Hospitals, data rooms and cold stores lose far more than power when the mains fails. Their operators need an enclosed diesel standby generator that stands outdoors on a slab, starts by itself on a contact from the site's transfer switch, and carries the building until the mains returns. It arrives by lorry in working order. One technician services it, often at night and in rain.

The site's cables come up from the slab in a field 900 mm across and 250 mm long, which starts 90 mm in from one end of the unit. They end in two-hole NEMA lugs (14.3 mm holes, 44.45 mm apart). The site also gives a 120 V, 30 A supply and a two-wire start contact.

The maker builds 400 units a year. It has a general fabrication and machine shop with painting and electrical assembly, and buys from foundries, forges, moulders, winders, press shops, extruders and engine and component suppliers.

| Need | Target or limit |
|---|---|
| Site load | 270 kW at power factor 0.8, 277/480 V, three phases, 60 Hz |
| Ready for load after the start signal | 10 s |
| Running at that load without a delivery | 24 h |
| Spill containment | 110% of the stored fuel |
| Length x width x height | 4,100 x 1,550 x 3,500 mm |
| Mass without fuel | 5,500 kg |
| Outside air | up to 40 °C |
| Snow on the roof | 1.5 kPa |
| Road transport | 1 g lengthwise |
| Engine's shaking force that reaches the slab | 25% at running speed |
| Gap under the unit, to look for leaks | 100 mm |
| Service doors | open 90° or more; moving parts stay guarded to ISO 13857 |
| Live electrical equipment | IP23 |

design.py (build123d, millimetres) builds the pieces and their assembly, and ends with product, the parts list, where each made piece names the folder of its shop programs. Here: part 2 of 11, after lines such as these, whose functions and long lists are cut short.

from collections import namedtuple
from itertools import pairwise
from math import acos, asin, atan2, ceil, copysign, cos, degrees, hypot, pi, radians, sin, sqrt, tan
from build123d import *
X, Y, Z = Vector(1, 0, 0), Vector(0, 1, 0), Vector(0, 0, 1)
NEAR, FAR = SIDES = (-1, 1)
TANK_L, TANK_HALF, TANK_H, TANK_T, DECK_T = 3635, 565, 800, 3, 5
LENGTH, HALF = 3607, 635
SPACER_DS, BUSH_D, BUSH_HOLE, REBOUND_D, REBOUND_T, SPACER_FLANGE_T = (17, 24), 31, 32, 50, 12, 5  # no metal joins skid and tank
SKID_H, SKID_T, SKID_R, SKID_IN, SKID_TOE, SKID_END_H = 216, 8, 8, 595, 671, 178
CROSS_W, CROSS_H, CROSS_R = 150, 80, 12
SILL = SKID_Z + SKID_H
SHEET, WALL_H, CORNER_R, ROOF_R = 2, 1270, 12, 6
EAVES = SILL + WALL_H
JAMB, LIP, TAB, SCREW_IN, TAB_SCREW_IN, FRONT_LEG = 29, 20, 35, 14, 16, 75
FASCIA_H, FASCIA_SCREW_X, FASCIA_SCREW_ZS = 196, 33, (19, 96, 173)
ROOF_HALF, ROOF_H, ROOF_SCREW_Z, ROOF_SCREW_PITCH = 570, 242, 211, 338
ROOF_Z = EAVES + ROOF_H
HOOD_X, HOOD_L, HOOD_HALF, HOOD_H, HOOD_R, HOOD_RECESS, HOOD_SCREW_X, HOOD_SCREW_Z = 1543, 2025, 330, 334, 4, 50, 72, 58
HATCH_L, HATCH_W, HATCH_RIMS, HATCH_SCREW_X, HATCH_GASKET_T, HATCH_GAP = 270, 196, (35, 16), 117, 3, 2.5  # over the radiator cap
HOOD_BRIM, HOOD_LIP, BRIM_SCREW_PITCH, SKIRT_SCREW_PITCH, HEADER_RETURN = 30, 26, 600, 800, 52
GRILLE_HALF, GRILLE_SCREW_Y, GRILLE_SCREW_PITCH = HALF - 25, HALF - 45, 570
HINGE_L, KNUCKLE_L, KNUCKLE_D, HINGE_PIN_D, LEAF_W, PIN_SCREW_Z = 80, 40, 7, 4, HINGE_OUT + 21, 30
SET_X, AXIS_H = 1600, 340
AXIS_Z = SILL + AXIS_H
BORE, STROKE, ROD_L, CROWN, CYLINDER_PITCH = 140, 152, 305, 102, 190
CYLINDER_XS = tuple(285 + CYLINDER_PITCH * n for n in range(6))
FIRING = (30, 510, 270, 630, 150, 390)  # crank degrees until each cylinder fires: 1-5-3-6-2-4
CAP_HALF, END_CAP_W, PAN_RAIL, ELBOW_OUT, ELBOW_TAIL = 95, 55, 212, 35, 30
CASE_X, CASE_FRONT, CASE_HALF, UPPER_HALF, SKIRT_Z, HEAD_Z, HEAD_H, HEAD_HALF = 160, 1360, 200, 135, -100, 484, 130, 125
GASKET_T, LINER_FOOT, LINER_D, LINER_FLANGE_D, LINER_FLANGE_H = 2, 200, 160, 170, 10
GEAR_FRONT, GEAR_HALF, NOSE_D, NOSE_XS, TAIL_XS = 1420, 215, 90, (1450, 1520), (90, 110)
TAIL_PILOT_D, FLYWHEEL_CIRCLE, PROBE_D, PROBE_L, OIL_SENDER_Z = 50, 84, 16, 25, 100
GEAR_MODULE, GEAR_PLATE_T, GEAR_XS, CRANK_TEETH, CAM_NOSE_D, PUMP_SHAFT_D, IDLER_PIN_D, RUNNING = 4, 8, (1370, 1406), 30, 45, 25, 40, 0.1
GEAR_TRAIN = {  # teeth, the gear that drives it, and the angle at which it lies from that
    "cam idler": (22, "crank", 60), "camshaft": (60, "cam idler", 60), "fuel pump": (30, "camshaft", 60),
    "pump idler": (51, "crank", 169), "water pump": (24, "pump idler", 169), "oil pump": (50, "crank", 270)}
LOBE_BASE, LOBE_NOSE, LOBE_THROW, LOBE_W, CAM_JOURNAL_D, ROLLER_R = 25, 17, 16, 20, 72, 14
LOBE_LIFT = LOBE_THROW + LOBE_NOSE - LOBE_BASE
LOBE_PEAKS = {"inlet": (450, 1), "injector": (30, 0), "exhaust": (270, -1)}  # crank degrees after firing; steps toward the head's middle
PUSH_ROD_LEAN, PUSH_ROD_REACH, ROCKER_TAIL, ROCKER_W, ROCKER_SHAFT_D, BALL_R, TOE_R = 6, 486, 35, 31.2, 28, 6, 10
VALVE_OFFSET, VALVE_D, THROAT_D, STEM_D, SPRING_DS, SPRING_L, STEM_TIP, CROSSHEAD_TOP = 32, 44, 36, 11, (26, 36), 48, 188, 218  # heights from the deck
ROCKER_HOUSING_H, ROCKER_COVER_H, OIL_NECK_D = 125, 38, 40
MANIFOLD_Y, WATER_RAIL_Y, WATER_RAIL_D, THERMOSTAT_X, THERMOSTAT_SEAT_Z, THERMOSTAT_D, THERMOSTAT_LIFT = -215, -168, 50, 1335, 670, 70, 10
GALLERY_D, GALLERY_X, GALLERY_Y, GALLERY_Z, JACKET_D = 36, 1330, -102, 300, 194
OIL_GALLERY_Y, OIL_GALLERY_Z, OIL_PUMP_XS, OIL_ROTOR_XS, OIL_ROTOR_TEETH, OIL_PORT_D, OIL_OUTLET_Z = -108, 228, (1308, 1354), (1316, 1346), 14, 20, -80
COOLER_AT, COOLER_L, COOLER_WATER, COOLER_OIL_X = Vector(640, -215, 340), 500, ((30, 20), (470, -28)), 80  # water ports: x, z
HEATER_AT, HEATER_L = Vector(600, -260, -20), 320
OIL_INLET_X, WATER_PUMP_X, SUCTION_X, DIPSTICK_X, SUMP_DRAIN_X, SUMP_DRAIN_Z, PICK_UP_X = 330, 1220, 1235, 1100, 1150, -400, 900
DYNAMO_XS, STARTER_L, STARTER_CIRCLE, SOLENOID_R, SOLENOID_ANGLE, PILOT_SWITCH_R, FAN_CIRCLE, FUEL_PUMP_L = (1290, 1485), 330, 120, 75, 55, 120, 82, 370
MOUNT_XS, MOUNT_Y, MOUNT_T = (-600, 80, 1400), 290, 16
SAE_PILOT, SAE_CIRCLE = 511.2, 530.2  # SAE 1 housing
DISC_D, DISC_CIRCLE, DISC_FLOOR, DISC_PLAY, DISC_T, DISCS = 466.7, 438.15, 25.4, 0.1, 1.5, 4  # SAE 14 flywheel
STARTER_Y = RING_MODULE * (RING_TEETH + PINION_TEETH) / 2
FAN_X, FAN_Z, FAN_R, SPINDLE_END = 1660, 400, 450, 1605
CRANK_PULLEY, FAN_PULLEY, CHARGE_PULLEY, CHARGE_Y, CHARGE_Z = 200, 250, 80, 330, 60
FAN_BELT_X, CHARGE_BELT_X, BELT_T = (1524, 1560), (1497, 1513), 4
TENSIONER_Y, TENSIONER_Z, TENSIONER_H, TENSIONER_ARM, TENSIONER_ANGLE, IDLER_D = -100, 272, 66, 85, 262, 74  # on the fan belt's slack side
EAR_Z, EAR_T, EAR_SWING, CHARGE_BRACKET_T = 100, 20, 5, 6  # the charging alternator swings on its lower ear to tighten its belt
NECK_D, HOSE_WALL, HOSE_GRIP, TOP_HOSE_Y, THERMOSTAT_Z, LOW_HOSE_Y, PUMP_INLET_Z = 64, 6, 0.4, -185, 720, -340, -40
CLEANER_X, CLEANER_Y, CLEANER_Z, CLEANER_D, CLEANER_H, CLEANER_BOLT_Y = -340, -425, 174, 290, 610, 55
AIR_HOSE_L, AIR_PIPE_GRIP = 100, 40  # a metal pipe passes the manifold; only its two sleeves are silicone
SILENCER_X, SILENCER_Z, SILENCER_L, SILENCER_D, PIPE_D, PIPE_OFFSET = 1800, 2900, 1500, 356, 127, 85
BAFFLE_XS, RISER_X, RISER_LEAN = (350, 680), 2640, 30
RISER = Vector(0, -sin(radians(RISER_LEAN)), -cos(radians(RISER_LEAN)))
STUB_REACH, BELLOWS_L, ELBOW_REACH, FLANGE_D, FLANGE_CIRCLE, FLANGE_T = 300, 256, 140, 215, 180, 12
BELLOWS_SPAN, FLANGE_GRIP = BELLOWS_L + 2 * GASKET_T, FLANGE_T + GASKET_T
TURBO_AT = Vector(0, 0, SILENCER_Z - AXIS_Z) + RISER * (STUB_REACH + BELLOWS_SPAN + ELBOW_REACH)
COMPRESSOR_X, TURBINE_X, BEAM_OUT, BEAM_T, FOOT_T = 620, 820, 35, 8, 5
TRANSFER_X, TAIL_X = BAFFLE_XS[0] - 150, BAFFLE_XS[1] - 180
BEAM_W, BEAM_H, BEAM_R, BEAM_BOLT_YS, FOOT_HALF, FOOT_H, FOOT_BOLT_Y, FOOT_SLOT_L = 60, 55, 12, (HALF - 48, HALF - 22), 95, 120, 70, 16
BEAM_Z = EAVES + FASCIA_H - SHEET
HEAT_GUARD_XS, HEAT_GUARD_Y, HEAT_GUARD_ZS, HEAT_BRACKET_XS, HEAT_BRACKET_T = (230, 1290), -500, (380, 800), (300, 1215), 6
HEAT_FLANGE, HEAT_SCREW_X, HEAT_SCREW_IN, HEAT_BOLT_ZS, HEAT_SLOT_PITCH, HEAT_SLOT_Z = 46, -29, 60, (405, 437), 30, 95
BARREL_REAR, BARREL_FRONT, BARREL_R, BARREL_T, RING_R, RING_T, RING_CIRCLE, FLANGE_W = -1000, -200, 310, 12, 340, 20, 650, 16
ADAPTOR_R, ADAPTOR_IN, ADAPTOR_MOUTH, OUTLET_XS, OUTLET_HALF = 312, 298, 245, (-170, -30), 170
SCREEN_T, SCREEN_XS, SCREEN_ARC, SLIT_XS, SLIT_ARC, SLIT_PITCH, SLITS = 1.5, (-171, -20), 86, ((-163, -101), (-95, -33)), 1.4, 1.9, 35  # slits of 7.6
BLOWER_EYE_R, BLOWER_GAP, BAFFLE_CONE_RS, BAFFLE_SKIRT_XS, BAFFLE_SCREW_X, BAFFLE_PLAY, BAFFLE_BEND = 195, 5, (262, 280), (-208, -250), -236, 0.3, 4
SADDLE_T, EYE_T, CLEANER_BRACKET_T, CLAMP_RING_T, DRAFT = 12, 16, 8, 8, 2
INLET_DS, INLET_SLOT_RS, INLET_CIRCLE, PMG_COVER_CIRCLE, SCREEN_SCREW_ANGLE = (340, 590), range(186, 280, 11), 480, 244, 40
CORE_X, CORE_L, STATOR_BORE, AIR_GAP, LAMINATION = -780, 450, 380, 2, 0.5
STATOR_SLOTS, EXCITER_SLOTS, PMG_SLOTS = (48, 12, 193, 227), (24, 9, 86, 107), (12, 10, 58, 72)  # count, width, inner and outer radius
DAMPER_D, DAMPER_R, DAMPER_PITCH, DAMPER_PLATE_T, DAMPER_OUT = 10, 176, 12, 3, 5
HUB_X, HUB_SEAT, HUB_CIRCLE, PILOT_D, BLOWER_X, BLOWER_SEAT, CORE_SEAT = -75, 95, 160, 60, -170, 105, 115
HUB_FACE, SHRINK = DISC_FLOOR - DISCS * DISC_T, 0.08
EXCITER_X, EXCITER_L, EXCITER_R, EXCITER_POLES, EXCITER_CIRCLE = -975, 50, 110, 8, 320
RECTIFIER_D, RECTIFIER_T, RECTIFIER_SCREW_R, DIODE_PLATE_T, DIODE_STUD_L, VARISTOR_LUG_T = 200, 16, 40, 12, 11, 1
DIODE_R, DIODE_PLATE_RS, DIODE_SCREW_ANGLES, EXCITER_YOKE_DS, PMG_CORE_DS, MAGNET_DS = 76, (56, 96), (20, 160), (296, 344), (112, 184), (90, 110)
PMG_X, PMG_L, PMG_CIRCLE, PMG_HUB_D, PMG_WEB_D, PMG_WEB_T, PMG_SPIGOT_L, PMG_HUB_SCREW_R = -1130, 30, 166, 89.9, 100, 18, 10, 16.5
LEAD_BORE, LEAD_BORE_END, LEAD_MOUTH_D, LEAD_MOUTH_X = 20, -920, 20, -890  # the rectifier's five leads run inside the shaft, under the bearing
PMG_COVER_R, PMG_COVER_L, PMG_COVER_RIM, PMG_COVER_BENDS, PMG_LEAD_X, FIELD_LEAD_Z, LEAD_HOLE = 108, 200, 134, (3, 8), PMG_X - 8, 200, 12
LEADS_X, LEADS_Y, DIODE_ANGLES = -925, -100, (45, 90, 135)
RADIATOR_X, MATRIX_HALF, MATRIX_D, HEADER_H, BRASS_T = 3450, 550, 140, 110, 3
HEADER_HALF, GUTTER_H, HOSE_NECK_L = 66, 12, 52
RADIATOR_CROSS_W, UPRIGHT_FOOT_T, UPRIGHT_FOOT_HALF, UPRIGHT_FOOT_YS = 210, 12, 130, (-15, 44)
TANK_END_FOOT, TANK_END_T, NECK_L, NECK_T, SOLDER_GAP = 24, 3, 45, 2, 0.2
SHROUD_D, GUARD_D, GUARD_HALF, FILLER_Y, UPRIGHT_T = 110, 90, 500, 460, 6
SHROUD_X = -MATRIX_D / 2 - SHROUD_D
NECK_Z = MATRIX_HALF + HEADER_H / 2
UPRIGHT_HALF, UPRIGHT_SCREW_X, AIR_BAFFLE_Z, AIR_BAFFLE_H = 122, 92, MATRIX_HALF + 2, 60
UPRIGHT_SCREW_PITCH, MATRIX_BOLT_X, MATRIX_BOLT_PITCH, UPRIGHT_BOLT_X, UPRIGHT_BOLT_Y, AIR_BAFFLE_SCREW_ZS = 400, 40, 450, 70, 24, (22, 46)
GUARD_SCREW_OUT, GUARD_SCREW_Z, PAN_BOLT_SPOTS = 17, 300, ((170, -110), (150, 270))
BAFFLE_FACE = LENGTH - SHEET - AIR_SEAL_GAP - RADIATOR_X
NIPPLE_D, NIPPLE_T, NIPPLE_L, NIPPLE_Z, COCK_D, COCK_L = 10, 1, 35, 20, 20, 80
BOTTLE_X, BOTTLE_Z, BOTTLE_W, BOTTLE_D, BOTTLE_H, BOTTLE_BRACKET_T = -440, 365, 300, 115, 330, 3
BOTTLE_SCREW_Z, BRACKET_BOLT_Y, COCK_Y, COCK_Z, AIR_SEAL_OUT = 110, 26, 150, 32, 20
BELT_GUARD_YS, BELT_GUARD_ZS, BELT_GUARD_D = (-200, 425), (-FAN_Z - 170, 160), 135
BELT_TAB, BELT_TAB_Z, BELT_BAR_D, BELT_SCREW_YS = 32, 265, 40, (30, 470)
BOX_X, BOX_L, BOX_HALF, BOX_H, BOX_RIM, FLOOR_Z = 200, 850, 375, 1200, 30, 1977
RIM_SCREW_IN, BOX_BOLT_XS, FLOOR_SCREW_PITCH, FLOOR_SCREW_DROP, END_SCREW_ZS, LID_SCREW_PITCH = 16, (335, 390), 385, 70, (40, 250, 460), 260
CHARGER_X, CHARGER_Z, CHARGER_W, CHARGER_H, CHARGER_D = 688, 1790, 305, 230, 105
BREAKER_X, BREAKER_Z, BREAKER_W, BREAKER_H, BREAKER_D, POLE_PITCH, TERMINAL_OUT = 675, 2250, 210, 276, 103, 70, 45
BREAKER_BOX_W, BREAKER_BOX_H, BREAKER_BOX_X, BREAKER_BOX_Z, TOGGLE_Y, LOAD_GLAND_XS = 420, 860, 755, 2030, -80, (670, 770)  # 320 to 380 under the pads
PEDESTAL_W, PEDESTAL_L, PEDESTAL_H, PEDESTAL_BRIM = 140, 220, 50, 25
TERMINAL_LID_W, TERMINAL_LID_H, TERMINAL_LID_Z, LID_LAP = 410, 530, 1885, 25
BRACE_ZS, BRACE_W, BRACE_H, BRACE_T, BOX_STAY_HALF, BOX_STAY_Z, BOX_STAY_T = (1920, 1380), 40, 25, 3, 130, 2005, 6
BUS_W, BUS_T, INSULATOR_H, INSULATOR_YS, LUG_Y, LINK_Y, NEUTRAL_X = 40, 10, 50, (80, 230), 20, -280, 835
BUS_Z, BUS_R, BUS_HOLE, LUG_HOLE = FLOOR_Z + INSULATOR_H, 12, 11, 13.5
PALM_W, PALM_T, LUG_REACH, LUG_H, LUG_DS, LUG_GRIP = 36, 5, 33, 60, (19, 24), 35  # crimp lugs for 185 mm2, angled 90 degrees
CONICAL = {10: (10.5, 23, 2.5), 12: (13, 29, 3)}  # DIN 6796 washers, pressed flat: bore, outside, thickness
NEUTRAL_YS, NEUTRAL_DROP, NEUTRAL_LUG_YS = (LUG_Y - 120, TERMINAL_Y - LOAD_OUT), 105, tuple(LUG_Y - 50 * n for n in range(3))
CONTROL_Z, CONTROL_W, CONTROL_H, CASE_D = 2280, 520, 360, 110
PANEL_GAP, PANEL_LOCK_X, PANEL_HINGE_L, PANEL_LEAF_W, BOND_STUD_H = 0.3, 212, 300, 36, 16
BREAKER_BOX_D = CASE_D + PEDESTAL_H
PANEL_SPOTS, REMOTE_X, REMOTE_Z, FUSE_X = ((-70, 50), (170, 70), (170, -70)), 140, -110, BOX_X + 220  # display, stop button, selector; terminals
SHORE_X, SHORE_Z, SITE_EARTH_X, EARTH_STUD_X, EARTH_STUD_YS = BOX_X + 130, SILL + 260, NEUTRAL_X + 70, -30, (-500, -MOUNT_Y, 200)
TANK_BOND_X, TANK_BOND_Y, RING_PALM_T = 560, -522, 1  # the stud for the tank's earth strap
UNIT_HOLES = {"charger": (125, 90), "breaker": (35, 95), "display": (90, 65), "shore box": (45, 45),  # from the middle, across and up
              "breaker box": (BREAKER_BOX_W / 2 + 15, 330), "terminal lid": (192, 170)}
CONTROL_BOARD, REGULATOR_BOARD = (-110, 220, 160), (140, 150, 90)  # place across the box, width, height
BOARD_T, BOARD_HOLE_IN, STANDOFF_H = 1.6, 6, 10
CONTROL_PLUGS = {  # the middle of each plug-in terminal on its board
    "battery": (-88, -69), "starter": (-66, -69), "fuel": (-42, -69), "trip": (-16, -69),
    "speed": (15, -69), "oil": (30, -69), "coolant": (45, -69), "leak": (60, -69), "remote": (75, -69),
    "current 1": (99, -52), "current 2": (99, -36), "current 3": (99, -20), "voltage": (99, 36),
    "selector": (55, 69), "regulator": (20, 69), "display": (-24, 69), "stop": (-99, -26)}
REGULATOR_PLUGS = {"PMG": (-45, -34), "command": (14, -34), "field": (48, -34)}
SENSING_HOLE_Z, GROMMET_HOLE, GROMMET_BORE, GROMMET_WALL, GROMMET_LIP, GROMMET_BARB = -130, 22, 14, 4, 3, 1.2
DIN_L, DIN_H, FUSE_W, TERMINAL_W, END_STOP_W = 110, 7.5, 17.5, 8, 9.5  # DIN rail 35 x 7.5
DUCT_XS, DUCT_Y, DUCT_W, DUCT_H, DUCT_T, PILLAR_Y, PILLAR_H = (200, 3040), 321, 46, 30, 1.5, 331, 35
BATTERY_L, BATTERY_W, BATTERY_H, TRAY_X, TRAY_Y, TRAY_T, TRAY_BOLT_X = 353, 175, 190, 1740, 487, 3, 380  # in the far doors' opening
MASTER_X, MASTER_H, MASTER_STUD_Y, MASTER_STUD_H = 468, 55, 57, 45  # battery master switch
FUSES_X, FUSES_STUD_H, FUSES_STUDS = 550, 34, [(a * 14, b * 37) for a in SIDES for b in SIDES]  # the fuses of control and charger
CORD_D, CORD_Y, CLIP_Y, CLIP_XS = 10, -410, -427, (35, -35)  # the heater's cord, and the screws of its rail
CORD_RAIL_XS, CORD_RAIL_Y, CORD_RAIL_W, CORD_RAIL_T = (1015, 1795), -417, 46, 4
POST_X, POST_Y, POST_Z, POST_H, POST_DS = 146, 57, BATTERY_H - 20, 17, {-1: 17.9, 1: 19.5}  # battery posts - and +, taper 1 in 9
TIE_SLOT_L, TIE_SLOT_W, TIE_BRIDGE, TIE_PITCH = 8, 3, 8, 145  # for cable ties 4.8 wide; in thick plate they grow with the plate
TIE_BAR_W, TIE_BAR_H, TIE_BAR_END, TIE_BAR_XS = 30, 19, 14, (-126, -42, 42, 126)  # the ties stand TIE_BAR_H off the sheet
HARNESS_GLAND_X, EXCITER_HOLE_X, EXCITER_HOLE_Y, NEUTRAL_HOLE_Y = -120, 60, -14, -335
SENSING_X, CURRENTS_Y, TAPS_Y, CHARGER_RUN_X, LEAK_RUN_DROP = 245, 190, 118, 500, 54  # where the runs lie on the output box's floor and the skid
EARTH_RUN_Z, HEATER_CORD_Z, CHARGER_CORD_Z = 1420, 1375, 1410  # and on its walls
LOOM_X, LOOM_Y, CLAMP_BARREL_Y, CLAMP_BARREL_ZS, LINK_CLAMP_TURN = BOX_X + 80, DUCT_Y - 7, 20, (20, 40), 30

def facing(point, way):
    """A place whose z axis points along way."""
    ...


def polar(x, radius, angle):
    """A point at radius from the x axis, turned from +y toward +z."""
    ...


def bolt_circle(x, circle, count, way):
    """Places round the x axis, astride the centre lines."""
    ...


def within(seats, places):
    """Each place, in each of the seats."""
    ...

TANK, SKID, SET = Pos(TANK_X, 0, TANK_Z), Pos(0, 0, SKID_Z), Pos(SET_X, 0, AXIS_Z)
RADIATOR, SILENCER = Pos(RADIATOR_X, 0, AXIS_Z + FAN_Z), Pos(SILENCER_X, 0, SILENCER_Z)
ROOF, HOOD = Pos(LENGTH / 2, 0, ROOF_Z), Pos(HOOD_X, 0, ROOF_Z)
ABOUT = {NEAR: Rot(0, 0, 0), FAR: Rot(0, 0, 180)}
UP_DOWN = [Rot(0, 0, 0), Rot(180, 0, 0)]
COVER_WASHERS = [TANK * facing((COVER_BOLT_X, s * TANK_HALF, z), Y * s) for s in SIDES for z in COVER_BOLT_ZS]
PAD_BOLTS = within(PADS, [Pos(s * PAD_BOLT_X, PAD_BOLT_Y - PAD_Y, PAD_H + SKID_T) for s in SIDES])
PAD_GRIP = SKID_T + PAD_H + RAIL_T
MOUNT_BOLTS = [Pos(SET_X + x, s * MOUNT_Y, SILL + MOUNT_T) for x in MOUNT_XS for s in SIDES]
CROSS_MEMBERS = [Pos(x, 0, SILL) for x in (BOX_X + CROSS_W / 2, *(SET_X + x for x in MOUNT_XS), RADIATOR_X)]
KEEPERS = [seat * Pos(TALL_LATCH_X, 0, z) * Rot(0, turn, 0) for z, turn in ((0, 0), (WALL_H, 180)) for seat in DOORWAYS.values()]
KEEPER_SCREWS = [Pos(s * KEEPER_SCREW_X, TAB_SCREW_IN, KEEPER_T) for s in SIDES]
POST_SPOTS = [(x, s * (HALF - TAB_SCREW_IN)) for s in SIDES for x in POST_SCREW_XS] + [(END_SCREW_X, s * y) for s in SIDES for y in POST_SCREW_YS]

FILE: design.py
SILL_BOLTS = [Pos(x, y, SILL + SHEET) for x, y in POST_SPOTS] + within(KEEPERS[:2], KEEPER_SCREWS)
EAVES_SCREWS = [facing((x, y, EAVES - SHEET), -Z) for x, y in POST_SPOTS] + within(KEEPERS[2:], KEEPER_SCREWS)
HEADERS = [Pos(0, 0, EAVES), Pos(LENGTH, 0, EAVES) * ABOUT[FAR]]
FASCIAS = {s: Pos(LENGTH / 2, s * HALF, EAVES) * ABOUT[s] for s in SIDES}
FASCIA_SCREWS = within(HEADERS, [facing((FASCIA_SCREW_X, s * HALF, z), Y * s) for s in SIDES for z in FASCIA_SCREW_ZS])
ROOF_SCREWS = (within(HEADERS, [facing((-SHEET, ROOF_SCREW_PITCH * (n - 1.5), ROOF_SCREW_Z), -X) for n in range(4)])
               + within(FASCIAS.values(), [facing((SKIRT_SCREW_PITCH * (n - 1.5), HALF - ROOF_HALF, ROOF_SCREW_Z + ROOF_R), -Y) for n in range(4)]))
HOOD_SCREWS = [HOOD * Pos(HOOD_L / 2 + BRIM_SCREW_PITCH * (n - 1.5), s * (HOOD_HALF + TAB_SCREW_IN), SHEET) for s in SIDES for n in range(4)]
HOOD_ENDS = [HOOD * Pos(HOOD_RECESS, 0, 0) * Rot(0, 0, -90), HOOD * Pos(HOOD_L - HOOD_RECESS, 0, 0) * Rot(0, 0, 90)]
HOOD_END_SCREWS = within(HOOD_ENDS, [facing((s * HOOD_HALF, HOOD_SCREW_X - HOOD_RECESS, z), X * s) for s in SIDES for z in (HOOD_SCREW_Z, HOOD_H - HOOD_SCREW_Z)])
HATCH = Pos(RADIATOR_X, FILLER_Y, ROOF_Z + HATCH_GAP)
HATCH_SCREWS = [HATCH * Pos(s * HATCH_SCREW_X, 0, SHEET) for s in SIDES]
GRILLE = Pos(LENGTH, 0, SILL + WALL_H / 2)
GRILLE_SCREWS = [GRILLE * facing((SHEET, s * GRILLE_SCREW_Y, GRILLE_SCREW_PITCH * n), X) for s in SIDES for n in (-1, 0, 1)]

BEAMS = [Pos(SILENCER_X - BEAM_OUT, 0, BEAM_Z), Pos(SILENCER_X + SILENCER_L + BEAM_OUT, 0, BEAM_Z) * ABOUT[FAR]]
BEAM_BOLTS = within(BEAMS, [Pos(0, s * y, SHEET) for s in SIDES for y in BEAM_BOLT_YS])
SILENCER_BOLTS = within(BEAMS, [Pos(0, s * FOOT_BOLT_Y, FOOT_T) for s in SIDES])
STUB_FACE = Plane(origin=Vector(RISER_X, 0, SILENCER_Z) + RISER * STUB_REACH, x_dir=X, z_dir=RISER).location
BELLOWS, ELBOW_FACE = STUB_FACE * Pos(0, 0, GASKET_T), STUB_FACE * Pos(0, 0, BELLOWS_SPAN) * Rot(180, 0, 0)
FLANGE_BOLTS = [Rot(0, 0, 45 + 90 * n) * Pos(FLANGE_CIRCLE / 2, 0, FLANGE_GRIP) for n in range(4)]
EXHAUST_BOLTS = within([ELBOW_FACE, STUB_FACE], FLANGE_BOLTS)
TAIL_PIPE = SILENCER * Pos(TAIL_X, 0, PIPE_OFFSET)
HEAT_BRACKETS = [SET * Pos(x, 0, 0) for x in HEAT_BRACKET_XS]
HEAT_BRACKET_BOLTS = within(HEAT_BRACKETS, [facing((HEAT_SCREW_X, -UPPER_HALF - HEAT_BRACKET_T, z), -Y) for z in HEAT_BOLT_ZS])
HEAT_GUARD_SCREWS = within(HEAT_BRACKETS, [facing((HEAT_SCREW_X, HEAT_GUARD_Y - SCREEN_T, z - s * HEAT_SCREW_IN), -Y) for z, s in zip(HEAT_GUARD_ZS, SIDES)])

CRANKPINS = [polar(x, STROKE / 2, 90 + throw) for x, throw in zip(CYLINDER_XS, FIRING)]
WRISTS = [Vector(pin.X, 0, pin.Z + sqrt(ROD_L ** 2 - pin.Y ** 2)) for pin in CRANKPINS]
RODS = [SET * Pos(pin) * Rot(degrees(asin(pin.Y / ROD_L)), 0, 0) for pin in CRANKPINS]
HEADS = [SET * Pos(x + CYLINDER_PITCH / 2, 0, HEAD_Z) for x in CYLINDER_XS[::2]]
ROCKER_COVERS = within(HEADS, [Pos(0, 0, HEAD_H + ROCKER_HOUSING_H)])
OIL_NECKS = within(ROCKER_COVERS, [Pos(0, -50, ROCKER_COVER_H)])
MAIN_XS = [x - CYLINDER_PITCH / 2 for x in CYLINDER_XS]
HEAD_XS = MAIN_XS[1::2]


def meshing(driver, teeth, angle):
    """The teeth, centre and turn of a gear that lies at angle from its driver."""
    driver_teeth, centre, turn = driver
    return teeth, centre + polar(0, GEAR_MODULE * (driver_teeth + teeth) / 2, angle), (angle * driver_teeth + (angle + 180) * teeth) / 360 - turn - 0.5


GEARS = {"crank": (CRANK_TEETH, Vector(), 0)}
for name, (teeth, driver, angle) in GEAR_TRAIN.items():
    GEARS[name] = meshing(GEARS[driver], teeth, angle)
GEARS["oil rotor"] = (OIL_ROTOR_TEETH, GEARS["oil pump"][1], 0)
GEARS["oil idler"] = meshing(GEARS["oil rotor"], OIL_ROTOR_TEETH, 180)
AXLES = {name: centre for name, (_, centre, _) in GEARS.items()}
FUEL_PUMP, PUMP_Y, PUMP_Z = SET * Pos(AXLES["fuel pump"] + X * CASE_FRONT), AXLES["water pump"].Y, AXLES["water pump"].Z
OIL_MESH = (AXLES["oil rotor"] + AXLES["oil idler"] + X * sum(OIL_ROTOR_XS)) / 2
ELBOWS = {  # port, way out of it, way on, pipe
    "oil pump": ((OIL_MESH.X, -CASE_HALF, OIL_OUTLET_Z), -Y, -X, 25), "oil gallery": ((OIL_INLET_X, -140, OIL_GALLERY_Z), -Y, Z, 25),
    "heater": ((HEATER_AT.X, -UPPER_HALF, GALLERY_Z), -Y, -Z, 20), "cooler": ((COOLER_OIL_X, -48, 20), -Y, -X, 25),
    "bypass": ((THERMOSTAT_X + 14, -240, 500), -Y, -Z, 28), "water pump": ((WATER_PUMP_X, PUMP_Y, PUMP_Z), -X, Z, 28)}
PUSH_WAY, TAIL_BALL = polar(0, 1, 90 + PUSH_ROD_LEAN), polar(0, ROCKER_TAIL, PUSH_ROD_LEAN)
ROCKER_AT = AXLES["camshaft"] + PUSH_WAY * PUSH_ROD_REACH - TAIL_BALL
ROCKER_TOE = Z * (HEAD_Z + CROSSHEAD_TOP + TOE_R) - ROCKER_AT
FLANK_ANGLE = degrees(acos((LOBE_BASE - LOBE_NOSE) / LOBE_THROW))


def roller_lift(ahead):
    """What a tangent cam lifts its roller when its nose is so many degrees off."""
    off, rest = abs((ahead + 180) % 360 - 180), LOBE_BASE + ROLLER_R
    on_flank = radians(max(0, FLANK_ANGLE - off))
    if rest * tan(on_flank) <= LOBE_THROW * sin(radians(FLANK_ANGLE)):
        return rest / cos(on_flank) - rest
    nose = polar(0, LOBE_THROW, off)
    return nose.Y + sqrt((LOBE_NOSE + ROLLER_R) ** 2 - nose.Z ** 2) - rest


def rocker_tilt(lift):
    return degrees(asin(lift / ROCKER_TAIL))


def toe_drop(lift):
    return (ROCKER_TOE - ROCKER_TOE.rotate(Axis.X, rocker_tilt(lift))).Z


class Lobe:
    """One cam lobe, and where its push rod, rocker and valves or plunger stand."""

    def __init__(self, cylinder, job):
        peak, step = LOBE_PEAKS[job]
        self.name, self.x = f"{job} {cylinder + 1}", CYLINDER_XS[cylinder] + (-1) ** cylinder * step * VALVE_OFFSET
        self.ahead = (FIRING[cylinder] + peak) / 2
        self.lift = roller_lift(self.ahead)
        self.push_rod = SET * Pos(AXLES["camshaft"] + X * self.x + PUSH_WAY * (LOBE_BASE + ROLLER_R + self.lift)) * Rot(PUSH_ROD_LEAN, 0, 0)
        self.rocker = SET * Pos(ROCKER_AT + X * self.x) * Rot(rocker_tilt(self.lift), 0, 0)
        self.worked = SET * Pos(self.x, 0, HEAD_Z - toe_drop(self.lift))
        self.stems = [Pos(0, s * VALVE_OFFSET, 0) for s in (SIDES if step else (0,))]
        self.springs = within([SET * Pos(self.x, 0, HEAD_Z + HEAD_H)], self.stems)


VALVE_LOBES = [Lobe(n, job) for n in range(len(FIRING)) for job in ("inlet", "exhaust")]
INJECTOR_LOBES = [Lobe(n, "injector") for n in range(len(FIRING))]
LOBES = VALVE_LOBES + INJECTOR_LOBES
SHUT, PART_OPEN, OPEN = ([lobe for lobe in LOBES if round(2 * lobe.lift / LOBE_LIFT) == state] for state in range(3))
THERMOSTAT = SET * Pos(THERMOSTAT_X, TOP_HOSE_Y, THERMOSTAT_SEAT_Z)
DIPSTICK = SET * Pos(DIPSTICK_X, 8 - CASE_HALF, -160) * Rot(30, 0, 0) * Pos(0, 0, 35)
OIL_COCK = SET * facing((SUMP_DRAIN_X, -PAN_RAIL, SUMP_DRAIN_Z), -Y)
STARTER, DYNAMO, FAN = SET * Pos(CASE_X, STARTER_Y, 0), SET * Pos(0, CHARGE_Y, CHARGE_Z), SET * Pos(FAN_X, 0, FAN_Z)
STARTER_BOLTS = [STARTER * facing(polar(15, STARTER_CIRCLE / 2, angle), X) for angle in (0, 110, 250)]
DYNAMO_BOLTS = [SET * facing((1390, GEAR_HALF + CHARGE_BRACKET_T, z), Y) for z in (-110, -70)]
CHARGE_BRACKET = DYNAMO * Pos(GEAR_FRONT, 0, 0)
EAR_BOLTS = [CHARGE_BRACKET * facing((CHARGE_BRACKET_T, 0, s * EAR_Z), X) for s in SIDES]
FAN_BOLTS = within([FAN], bolt_circle(5, FAN_CIRCLE, 6, X))
CLEANER = SET * Pos(CLEANER_X, CLEANER_Y, CLEANER_Z)
CLEANER_BOLTS = [CLEANER * facing((0, s * CLEANER_BOLT_Y, -CLEANER_BRACKET_T), -Z) for s in SIDES]

HOUSING_BOLTS = within([SET], bolt_circle(-FLANGE_W, SAE_CIRCLE, 12, -X))
DISC_BOLTS = within([SET], bolt_circle(HUB_FACE, DISC_CIRCLE, 8, -X))
HUB_BOLTS = within([SET], bolt_circle(DISC_FLOOR + CLAMP_RING_T, HUB_CIRCLE, 8, X))
RING_BOLTS = within([SET], bolt_circle(BARREL_FRONT + FLANGE_W, RING_CIRCLE, 8, X) + bolt_circle(BARREL_REAR - FLANGE_W, RING_CIRCLE, 8, -X))
EXCITER_BOLTS = within([SET], bolt_circle(EXCITER_X + EXCITER_L, EXCITER_CIRCLE, 4, X))
PMG_BOLTS = within([SET], bolt_circle(PMG_X, PMG_CIRCLE, 4, -X))
QUARTERS = [SET * Rot(90 * n, 0, 0) for n in range(4)]
BLOWER_BAFFLE_SCREWS = [SET * facing(polar(BAFFLE_SCREW_X, BARREL_R, angle), polar(0, 1, angle)) for angle in (90, 210, 330)]
SCREEN_SCREWS = [facing(polar(BARREL_FRONT / 2, ADAPTOR_R + SCREEN_T, 90 + s * SCREEN_SCREW_ANGLE), polar(0, 1, 90 + s * SCREEN_SCREW_ANGLE)) for s in SIDES]
BRACKET_BACK = SET * Pos(BARREL_REAR - FLANGE_W, 0, 0)
INLET_SCREWS = within([BRACKET_BACK], bolt_circle(-SCREEN_T, INLET_CIRCLE, 4, -X) + bolt_circle(-SCREEN_T, PMG_COVER_CIRCLE, 4, -X))
LEAD_HOLES = [SET * Pos(PMG_LEAD_X, 0, PMG_COVER_R), BRACKET_BACK * facing((-SCREEN_T, 0, FIELD_LEAD_Z), -X)]
PMG_HUB_BOLTS = [SET * facing((PMG_X - PMG_WEB_T - PMG_SPIGOT_L, 0, s * PMG_HUB_SCREW_R), -X) for s in SIDES]
LEAD_MOUTH = SET * facing((LEAD_MOUTH_X, 0, -CORE_SEAT / 2), X - Z)
STATOR_PEGS = [SET * facing(polar(CORE_X + CORE_L / 2, BARREL_R, angle), polar(0, 1, angle)) for angle in (22.5, 202.5)]  # on two of the core's lands
RECTIFIER = SET * Pos(PMG_X - PMG_WEB_T - RECTIFIER_T, 0, 0) * ABOUT[FAR]  # its diodes face outward, under the PMG's cover
RECTIFIER_SCREWS = [RECTIFIER * facing((0, s * RECTIFIER_SCREW_R, 0), X) for s in SIDES]
DAMPER_BARS = [polar(0, DAMPER_R, 90 * pole + DAMPER_PITCH * n) for pole in range(4) for n in range(-2, 3)]
COIL_WEDGES = [quarter * Pos(CORE_X + CORE_L * n / 4, 0, 0) for n in (1, 3) for quarter in QUARTERS]

SLOT_WEDGES = [SET * Rot(360 * n / STATOR_SLOTS[0], 0, 0) * Pos(CORE_X, 0, STATOR_SLOTS[2]) for n in range(STATOR_SLOTS[0])]
DIODE_PLATES = within([RECTIFIER], UP_DOWN)
DIODES = [facing(polar(DIODE_PLATE_T, DIODE_R, angle), X) for angle in DIODE_ANGLES]
DIODE_SCREWS = [facing(polar(DIODE_PLATE_T + VARISTOR_LUG_T, DIODE_R, angle), X) for angle in DIODE_SCREW_ANGLES]

RADIATOR_TANKS = [RADIATOR * turn * Pos(0, 0, MATRIX_HALF) for turn in UP_DOWN]
NECKS = [RADIATOR * facing((BRASS_T - HEADER_HALF, y, z), -X) for y, z in ((TOP_HOSE_Y, NECK_Z), (LOW_HOSE_Y, -NECK_Z))]
FILLER = RADIATOR * Pos(0, FILLER_Y, MATRIX_HALF + HEADER_H - BRASS_T)
NIPPLE = FILLER * facing((0, NECK_D / 2 - NECK_T - 1, NIPPLE_Z), Y)
DRAIN_COCK = RADIATOR * facing((-HEADER_HALF, COCK_Y, COCK_Z - MATRIX_HALF - HEADER_H), -X)
BOTTLE = RADIATOR * Pos(BOTTLE_X, MATRIX_HALF, BOTTLE_Z)
BOTTLE_SCREWS = [BOTTLE * facing((0, BOTTLE_BRACKET_T, s * BOTTLE_SCREW_Z), Y) for s in SIDES]
BOTTLE_BRACKET_SCREWS = [BOTTLE * facing((-UPRIGHT_HALF - BOTTLE_X - BOTTLE_BRACKET_T, BRACKET_BOLT_Y, s * BOTTLE_SCREW_Z), -X) for s in SIDES]
AIR_BAFFLES = [RADIATOR * Pos(x, 0, 0) * turn for x, turn in zip((0, SHEET), UP_DOWN)]  # behind the fascia; behind the grille
SIDE_BAFFLES = within([RADIATOR], UP_DOWN)
AIR_BAFFLE_SCREWS = within(AIR_BAFFLES, [facing((UPRIGHT_SCREW_X, s * (MATRIX_HALF + UPRIGHT_T), AIR_BAFFLE_Z + z), Y * s)
                                         for s in SIDES for z in AIR_BAFFLE_SCREW_ZS])
AIR_SEALS = (within(AIR_BAFFLES, [Pos(BAFFLE_FACE, 0, AIR_BAFFLE_Z + AIR_SEAL_OUT)])
             + within(SIDE_BAFFLES, [Pos(BAFFLE_FACE, MATRIX_HALF + AIR_SEAL_OUT, 0) * Rot(90, 0, 0)]))
UPRIGHTS = [RADIATOR * ABOUT[-s] * Pos(0, MATRIX_HALF, 0) for s in SIDES]
UPRIGHT_FEET = within(UPRIGHTS, [Pos(0, 0, -AXIS_H - FAN_Z)])
MATRIX_BOLTS = within(UPRIGHTS, [facing((s * MATRIX_BOLT_X, UPRIGHT_T, MATRIX_BOLT_PITCH * n), Y) for s in SIDES for n in (-1, 0, 1)])
SHROUD_SCREWS, SIDE_BAFFLE_SCREWS = ([RADIATOR * facing((end * UPRIGHT_SCREW_X, s * (MATRIX_HALF + UPRIGHT_T), UPRIGHT_SCREW_PITCH * n), Y * s)
                                      for s in SIDES for n in rows] for end, rows in ((-1, (-1, 0, 1)), (1, SIDES)))
UPRIGHT_BOLTS = within(UPRIGHTS, [Pos(s * UPRIGHT_BOLT_X, UPRIGHT_BOLT_Y, UPRIGHT_FOOT_T - AXIS_H - FAN_Z) for s in SIDES])
GUARDS = [RADIATOR * Pos(SHROUD_X, 0, 0) * turn for turn in UP_DOWN]
GUARD_SCREWS = within(GUARDS, [facing((-SHEET, GUARD_HALF + GUARD_SCREW_OUT, s * GUARD_SCREW_Z), -X) for s in SIDES])
BELT_GUARD = RADIATOR * Pos(SHROUD_X - GUARD_D, 0, 0)
BELT_TOP = BELT_GUARD * Pos(0, 0, BELT_GUARD_ZS[1])
BELT_SIDES = [BELT_GUARD * Pos(0, y, sum(BELT_GUARD_ZS) / 2) * turn for y, turn in zip(BELT_GUARD_YS, UP_DOWN[::-1])]
BELT_TOP_SCREWS = [facing((-SHEET, s * y, GUARD_SCREW_OUT), -X) for s in SIDES for y in BELT_SCREW_YS]
BELT_SIDE_SCREWS = [facing((-SHEET, GUARD_SCREW_OUT, s * BELT_TAB_Z), -X) for s in SIDES]
BELT_GUARD_SCREWS = within([BELT_TOP], BELT_TOP_SCREWS) + within(BELT_SIDES, BELT_SIDE_SCREWS)
BELT_PAN_BOLTS = [BELT_GUARD * facing((-BELT_GUARD_D - 1, s * y, z - FAN_Z), X) for s in SIDES for y, z in PAN_BOLT_SPOTS]
TENSIONER = BELT_GUARD * Pos(-BELT_GUARD_D - 1, TENSIONER_Y, TENSIONER_Z - FAN_Z)
TENSIONER_BOLT, TENSIONER_PEG = TENSIONER * facing((TENSIONER_H - 16, 0, 0), X), TENSIONER * facing((0, 0, 22), X)
IDLER_AT = Vector(sum(FAN_BELT_X) / 2, TENSIONER_Y, TENSIONER_Z) + polar(0, TENSIONER_ARM, TENSIONER_ANGLE)
HOSE_END = RADIATOR_X - SET_X - MATRIX_D / 2 - 5
TOP_HOSE = [(1385, TOP_HOSE_Y, THERMOSTAT_Z), (1480, TOP_HOSE_Y, THERMOSTAT_Z), (1540, TOP_HOSE_Y, FAN_Z + NECK_Z), (HOSE_END, TOP_HOSE_Y, FAN_Z + NECK_Z)]
LOW_HOSE = [(1360, LOW_HOSE_Y, PUMP_INLET_Z), (1445, LOW_HOSE_Y, PUMP_INLET_Z), (1545, LOW_HOSE_Y, FAN_Z - NECK_Z), (HOSE_END, LOW_HOSE_Y, FAN_Z - NECK_Z)]
HOSE_CLAMPS = [SET * Pos(hose[end]) * Pos(step, 0, 0) * turn for hose, turn in zip((TOP_HOSE, LOW_HOSE), UP_DOWN) for end, step in ((0, 18), (-1, -18))]
AIR_HOSE_XS = (CLEANER_X + 150, COMPRESSOR_X - 60)
AIR_HOSES = [SET * Pos(TURBO_AT + X * x) for x in (AIR_HOSE_XS[0], AIR_HOSE_XS[1] - AIR_HOSE_L)]
AIR_PIPE_L = AIR_HOSE_XS[1] - AIR_HOSE_XS[0] - 2 * (AIR_HOSE_L - AIR_PIPE_GRIP)

BOX_MIDDLE = BOX_X + BOX_L / 2
BOX_WALLS = {s: Pos(BOX_MIDDLE, s * BOX_HALF, SILL) * ABOUT[s] for s in SIDES}
BOX_REAR, BOX_FRONT = Pos(BOX_X, 0, FLOOR_Z), Pos(BOX_X + BOX_L, 0, FLOOR_Z) * ABOUT[FAR]
BOX_FLOOR, BOX_LID = Pos(BOX_MIDDLE, 0, FLOOR_Z), Pos(BOX_MIDDLE, 0, SILL + BOX_H)
BOX_BOLTS = within(BOX_WALLS.values(), [Pos(s * x, RIM_SCREW_IN, SHEET) for s in SIDES for x in BOX_BOLT_XS])
FLOOR_SCREWS = within(BOX_WALLS.values(), [facing((FLOOR_SCREW_PITCH * n, 0, FLOOR_Z - SILL - drop), -Y)
                                           for drop in (RIM_SCREW_IN, FLOOR_SCREW_DROP) for n in SIDES])
END_PLATE_SCREWS = within([BOX_REAR, BOX_FRONT], [facing((-SHEET, s * (BOX_HALF - RIM_SCREW_IN), z), -X) for s in SIDES for z in END_SCREW_ZS])
LID_SCREWS = [BOX_LID * Pos(LID_SCREW_PITCH * n, s * (BOX_HALF - RIM_SCREW_IN), SHEET) for s in SIDES for n in SIDES]
BRACE_SCREWS = [facing((BOX_X - BRACE_T, s * (BOX_HALF - RIM_SCREW_IN), z), -X) for s, z in zip(SIDES, BRACE_ZS)]
BRACE_RUN = BRACE_SCREWS[1].position - BRACE_SCREWS[0].position
BRACE, BOX_STAY = Plane(origin=(BOX_X, 0, sum(BRACE_ZS) / 2), x_dir=BRACE_RUN, z_dir=-X).location, Pos(BOX_X + BOX_L + SHEET, 0, AXIS_Z)
BOX_STAY_SCREWS = [BOX_STAY * facing((BOX_STAY_T, s * (BOX_STAY_HALF - 20), BOX_STAY_Z - AXIS_Z), X) for s in SIDES]
# Units on the walls of the output box: x across, y into the wall, z up
CHARGER, BREAKER = Pos(CHARGER_X, -BOX_HALF, CHARGER_Z), Pos(BREAKER_X, BOX_HALF + PEDESTAL_H, BREAKER_Z) * ABOUT[FAR]
BREAKER_BOX, CONTROL = Pos(BREAKER_BOX_X, BOX_HALF, BREAKER_BOX_Z) * ABOUT[FAR], Pos(BOX_X - SHEET, 0, CONTROL_Z) * Rot(0, 0, -90)
TERMINAL_LID, PANEL = BREAKER_BOX * Pos(0, -BREAKER_BOX_D, TERMINAL_LID_Z - BREAKER_BOX_Z), CONTROL * Pos(0, -CASE_D - PANEL_GAP - SHEET, 0)
PANEL_HINGE, PANEL_LOCK = PANEL * Pos(-(CONTROL_W + KNUCKLE_D) / 2, -KNUCKLE_D / 2, 0), PANEL * Pos(PANEL_LOCK_X, 0, 0)
BOND_STUDS = [BREAKER_BOX * Pos(SHEET - BREAKER_BOX_W / 2, -70, -60) * Rot(0, 0, -90), CONTROL * Pos(-190, 0, -120) * ABOUT[FAR], PANEL * Pos(-100, SHEET, -62),
              TANK * Pos(TANK_BOND_X, TANK_BOND_Y, TANK_H) * Rot(90, 0, 0)]


def corner_screws(across, up, y, way):
    return [facing((a * across, y, b * up), Y * way) for a in SIDES for b in SIDES]


def board_holes(board):
    _, width, height = board
    return [(a * (width / 2 - BOARD_HOLE_IN), b * (height / 2 - BOARD_HOLE_IN)) for a in (-1, 0, 1) for b in ((-1, 0, 1) if height > 150 else SIDES)]


CHARGER_SCREWS = within([CHARGER], corner_screws(*UNIT_HOLES["charger"], SHEET, 1))
BREAKER_SCREWS = within([BREAKER], corner_screws(*UNIT_HOLES["breaker"], SHEET, 1))
BREAKER_BOX_SCREWS = within([BREAKER_BOX], corner_screws(*UNIT_HOLES["breaker box"], -SHEET, -1))
TERMINAL_LID_SCREWS = within([TERMINAL_LID], corner_screws(*UNIT_HOLES["terminal lid"], -SHEET, -1))
DISPLAY, STOP_BUTTON, SELECTOR = (PANEL * Pos(x, 0, z) for x, z in PANEL_SPOTS)
DISPLAY_SCREWS = within([DISPLAY], corner_screws(*UNIT_HOLES["display"], SHEET, 1))
SWITCH_NUTS = [*within([STOP_BUTTON, SELECTOR], [facing((0, SHEET, 0), Y)]), PANEL_LOCK * facing((0, 0, 0), -Y)]
PANEL_HINGE_SCREWS = [PANEL_HINGE * facing((KNUCKLE_D / 2 - SHEET, PANEL_LEAF_W - 10, s * (PANEL_HINGE_L / 2 - 20)), -X) for s in SIDES]
BOX_SCREWS = BRACE_SCREWS + BOX_STAY_SCREWS + END_PLATE_SCREWS + LID_SCREWS + BREAKER_BOX_SCREWS + PANEL_HINGE_SCREWS
BOARDS = {board: CONTROL * Pos(board[0], SHEET - STANDOFF_H, 0) * Rot(90, 0, 0) for board in (CONTROL_BOARD, REGULATOR_BOARD)}
STANDOFFS = [seat * Pos(x, y, -STANDOFF_H) for board, seat in BOARDS.items() for x, y in board_holes(board)]
PLUGS = {name: seat * Pos(x, y, BOARD_T) for seat, plugs in zip(BOARDS.values(), (CONTROL_PLUGS, REGULATOR_PLUGS)) for name, (x, y) in plugs.items()}
SENSING_HOLE = CONTROL * facing((0, SHEET, SENSING_HOLE_Z), Y)
FUSE_RAIL, REMOTE_RAIL = DIN_RAILS = Pos(FUSE_X, INSULATOR_YS[0], FLOOR_Z) * Rot(0, 0, -90), CONTROL * Pos(REMOTE_X, 0, REMOTE_Z) * Rot(90, 0, 0)
FUSE_HOLDERS = [FUSE_RAIL * Pos(FUSE_W * n, 0, 0) for n in (-1, 0, 1)]
REMOTE_TERMINALS = [REMOTE_RAIL * Pos(s * TERMINAL_W / 2, 0, 0) for s in SIDES]
END_STOPS = [rail * Pos(s * (row + END_STOP_W) / 2, 0, 0) for rail, row in zip(DIN_RAILS, (3 * FUSE_W, 2 * TERMINAL_W)) for s in SIDES]
RAIL_SCREWS = within(DIN_RAILS, [Pos(s * (DIN_L / 2 - 9), 0, 1) for s in SIDES])
BOARD_SCREWS = within(STANDOFFS, [Pos(0, 0, STANDOFF_H + BOARD_T)])
PHASE_XS = tuple(BREAKER_X + POLE_PITCH * n for n in (-1, 0, 1))
INSULATORS = [Pos(x, y, FLOOR_Z) for x in (*PHASE_XS, NEUTRAL_X) for y in INSULATOR_YS] + [Pos(x, LINK_Y, FLOOR_Z) for x in PHASE_XS]
INSULATOR_BOLTS = within(INSULATORS, [facing((0, 0, -SHEET), -Z)])
TERMINALS = [BREAKER * facing((POLE_PITCH * n, -TERMINAL_OUT, s * BREAKER_H / 2), Z * s) for s in (1, -1) for n in (1, 0, -1)]
BUS_WASHERS = within(INSULATORS, [Pos(0, 0, INSULATOR_H + BUS_T)]) + within(TERMINALS, [Pos(0, 0, BUS_T)])
BUS_BOLTS = within(BUS_WASHERS, [Pos(0, 0, CONICAL[10][2])])
TRAY = Pos(TRAY_X, TRAY_Y, SILL)
TRAY_BOLTS = [TRAY * Pos(s * TRAY_BOLT_X, 55, TRAY_T) for s in SIDES]
TRAY_BEARERS = [Pos(TRAY_X + s * TRAY_BOLT_X, SKID_IN, SILL) for s in SIDES]
BATTERIES = [TRAY * Pos(s * BATTERY_L / 2, 0, TRAY_T) for s in SIDES]
STRAP_BOLTS = [TRAY * Pos(s * TRAY_BOLT_X, 0, 2 * TRAY_T) for s in SIDES]
MASTER, FUSES = (TRAY * Pos(x, 0, TRAY_T) for x in (MASTER_X, FUSES_X))
FUSES_SCREWS = [FUSES * facing((0, s * 30, -TRAY_T), -Z) for s in SIDES]
MASTER_SCREWS = [MASTER * facing((s * 28, s * 40, -TRAY_T), -Z) for s in SIDES]
LINK_LUGS = [Pos(x, LINK_Y, BUS_Z + z) * ABOUT[s] for z, s in zip((0, PALM_T), SIDES) for x in PHASE_XS]
BAR_LUGS = [Pos(x, LUG_Y, BUS_Z + BUS_T) for x in PHASE_XS] + [Pos(NEUTRAL_X, y, BUS_Z + BUS_T) * Rot(0, 0, -90) for y in NEUTRAL_LUG_YS]
LUG_BOLTS = within(BAR_LUGS, [Pos(0, 0, PALM_T)])
LUG_WASHERS = within(BAR_LUGS, [facing((0, 0, -BUS_T), -Z)])
LUG_NUTS = within(LUG_WASHERS, [Pos(0, 0, CONICAL[12][2])])
POSTS = {s: [battery * Pos(s * POST_X, POST_Y, POST_Z) * Rot(0, 0, s * LINK_CLAMP_TURN * (side != s)) for side, battery in zip(SIDES, BATTERIES)]
         for s in SIDES}  # the two clamps of the link are turned apart, to ease its bend
EARTH_STUDS, BARREL_EARTH = [CROSS_MEMBERS[0] * Pos(EARTH_STUD_X, y, 0) for y in EARTH_STUD_YS], CROSS_MEMBERS[1] * Pos(-50, -MOUNT_Y, MOUNT_T)
HARNESS_GLAND = CONTROL * facing((HARNESS_GLAND_X, -CASE_D / 2, -CONTROL_H / 2), -Z)
REMOTE_GLAND = CONTROL * facing((REMOTE_X, -CASE_D / 2, -CONTROL_H / 2), -Z)
*LOAD_GLANDS, EARTH_GLAND = (facing((x, BOX_HALF + y, BREAKER_BOX_Z - BREAKER_BOX_H / 2), -Z)
                             for x, y in (*((x, BREAKER_BOX_D / 2) for x in LOAD_GLAND_XS), (SITE_EARTH_X, 40)))
SITE_EARTH = Pos(SITE_EARTH_X, BOX_HALF, FLOOR_Z - FLOOR_SCREW_DROP) * Rot(-90, 0, 0)
SITE_EARTH_NUT, SITE_EARTH_BOLT = SITE_EARTH * Pos(0, 0, -SHEET) * Rot(0, 180, 0), SITE_EARTH * Pos(0, 0, 6)
DUCT = Pos(0, DUCT_Y, SILL + PILLAR_H)
PILLARS = within([CROSS_MEMBERS[n] for n in (0, 2, 3)], [Pos(0, PILLAR_Y, 0)])
DUCT_SCREWS = within(PILLARS, [Pos(0, 0, PILLAR_H + DUCT_T)])
SHORE_BOX = Pos(SHORE_X, -BOX_HALF, SHORE_Z)
SHORE_SCREWS = within([SHORE_BOX], corner_screws(*UNIT_HOLES["shore box"], SHEET, 1)[::3])
CORD_RAIL = Pos(0, CORD_RAIL_Y, SILL)
CLIP_SCREWS = [member * Pos(x, CLIP_Y, CORD_RAIL_T) for member, x in zip(CROSS_MEMBERS[1:3], CLIP_XS)]
UNIT_SCREWS = CHARGER_SCREWS + BREAKER_SCREWS + SHORE_SCREWS
SENDERS = [SET * facing(polar(95, 280, 50), polar(0, 1, 50)), SET * facing((MAIN_XS[4], PAN_RAIL + 2, OIL_SENDER_Z), Y),
           SET * facing((THERMOSTAT_X + 45, TOP_HOSE_Y, 590), X)]  # speed, oil, coolant
TOGGLE = BREAKER * Pos(0, TOGGLE_Y, 0) * Rot(-15, 0, 0)


def nuts_under(bolts, grip):
    return within(bolts, [facing((0, 0, -grip), -Z)])


PAD_NUTS, MOUNT_NUTS = nuts_under(PAD_BOLTS, PAD_GRIP + REBOUND_T + SPACER_FLANGE_T), nuts_under(MOUNT_BOLTS, MOUNT_T + SKID_T)
UPRIGHT_NUTS, COVER_NUTS = nuts_under(UPRIGHT_BOLTS, UPRIGHT_FOOT_T + SKID_T), nuts_under(COVER_WASHERS, 2 * TANK_T)
EARTH_NUTS = nuts_under(EARTH_STUDS, SKID_T)
LID_NUTS = nuts_under(HATCH_SCREWS, 2 * SHEET + HATCH_GAP) + nuts_under(TERMINAL_LID_SCREWS, 2 * SHEET)


def lying(point, way, off):
    """A place on a face: x runs along the wires or the row of pins, z stands off the face."""
    return Plane(origin=point, x_dir=way, z_dir=off).location


def tie_row(first, count):
    """So many bridges from the first one on; a negative count goes backward."""
    return range(first, first + count * TIE_PITCH, TIE_PITCH if count > 0 else -TIE_PITCH)


def on_rear_plate(*spots):
    return "Box rear plate", [lying((BOX_X - SHEET, y, z), way, -X) for y, z, way in spots]


def on_floor(off, *spots):
    return "Box floor", [lying((x, y, FLOOR_Z - SHEET / 2), way, off) * Pos(0, 0, SHEET / 2) for x, y, way in spots]


def on_wall(side, off, *spots):
    return "Near box wall" if side == NEAR else "Far box wall", [lying((x, side * (BOX_HALF - SHEET / 2), z), way, off) * Pos(0, 0, SHEET / 2) for x, z, way in spots]


def off_block(*spots):
    """Clips that stand out sideways from the engine block, by the y of its face."""
    return [(SET * lying((x, y, z), way, Y * y), abs(y - face)) for x, y, z, way, face in spots]


TIES = {  # the tie bridges of each run, and the piece that they are cut in
    "hinge side": on_rear_plate((238, 2200, Z), (238, 2310, Z), (170, 2385, Y), (60, 2385, Y)),
    "command": on_rear_plate((20, 2372, Y), (-50, 2300, Z), (-100, 2224, Y)), "remote": on_rear_plate((-5, 2184, Y)),
    "voltage": on_rear_plate((-22, 2250, Z)), "trip plug": on_rear_plate((75, 2165, Y)),
    "regulator": on_rear_plate((-EXCITER_HOLE_X, 2020, Z), (-EXCITER_HOLE_X, 2160, Z), (-160, 2207, Y)),
    "exciter": on_floor(-Z, (400, -EXCITER_HOLE_X, X), (260, -EXCITER_HOLE_X, X)), "sensing drop": ("Box rear plate", [lying((BOX_X, 0, 2045), Z, X)]),
    "sensing": on_floor(Z, (SENSING_X, 50, Y), (SENSING_X, 160, Y)), "fuses": on_floor(Z, (310, 80, X)), "currents": on_floor(Z, (340, CURRENTS_Y, X), (460, CURRENTS_Y, X)),
    "taps": on_floor(Z, *[(x - 70, TAPS_Y, X) for x in (*PHASE_XS, NEUTRAL_X)]),
    "trip floor": on_floor(Z, (SENSING_X, 300, Y)), "trip wall": on_wall(FAR, -Y, (280, 2060, Z), (280, 2195, Z), (375, BREAKER_Z, X), (500, BREAKER_Z, X)),
    "loom top": on_floor(-Z, (LOOM_X - 50, 265, X + Y * 1.8)), "loom": on_wall(FAR, -Y, *[(LOOM_X, z, Z) for z in tie_row(1860, -3)]),
    "duct": ("Harness duct", [lying((x, LOOM_Y, SILL + PILLAR_H + DUCT_T), X, Z) for x in tie_row(385, 17)]),
    "rail": ("Cord rail", [lying((x, CORD_Y, SILL + CORD_RAIL_T), X, Z) for x in (*range(1095, 1600, 123), 1775)]),
    "charger": on_floor(-Z, *[(CHARGER_RUN_X, y, Y) for y in tie_row(-205, 4)], (410, 300, X)),
    "leak": ("Rear cross member", [CROSS_MEMBERS[0] * lying((CROSS_W / 2, y, -LEAK_RUN_DROP), Y, X) for y in tie_row(190, -5)]),
    "neutral": on_wall(NEAR, Y, *[(NEUTRAL_X, z, Z) for z in tie_row(1655, -2)], *[(x, EARTH_RUN_Z, X) for x in tie_row(765, -3)]),
    "barrel": on_wall(NEAR, Y, *[(x, 1325, X) for x in tie_row(828, -4)]),
    "site": on_wall(FAR, -Y, *[(SITE_EARTH_X, z, Z) for z in tie_row(1790, -3)], *[(x, EARTH_RUN_Z, X) for x in tie_row(815, -3)]),
    "heater cord": on_wall(NEAR, -Y, *[(x, HEATER_CORD_Z, X) for x in tie_row(370, 4)]), "shore earth": on_wall(NEAR, -Y, (225, 1400, Z)),
    "charger cord": on_wall(NEAR, -Y, *[(x, CHARGER_CORD_Z, X) for x in (430, 555)], *[(612, z, Z) for z in (1475, 1580)])}
TIE_BARS = [PANEL * Pos(-48, SHEET + TIE_BAR_H, -95), CONTROL * lying((-14, -68, CONTROL_H / 2 - SHEET - TIE_BAR_H), X, Y)]  # on the panel, and under the box's top
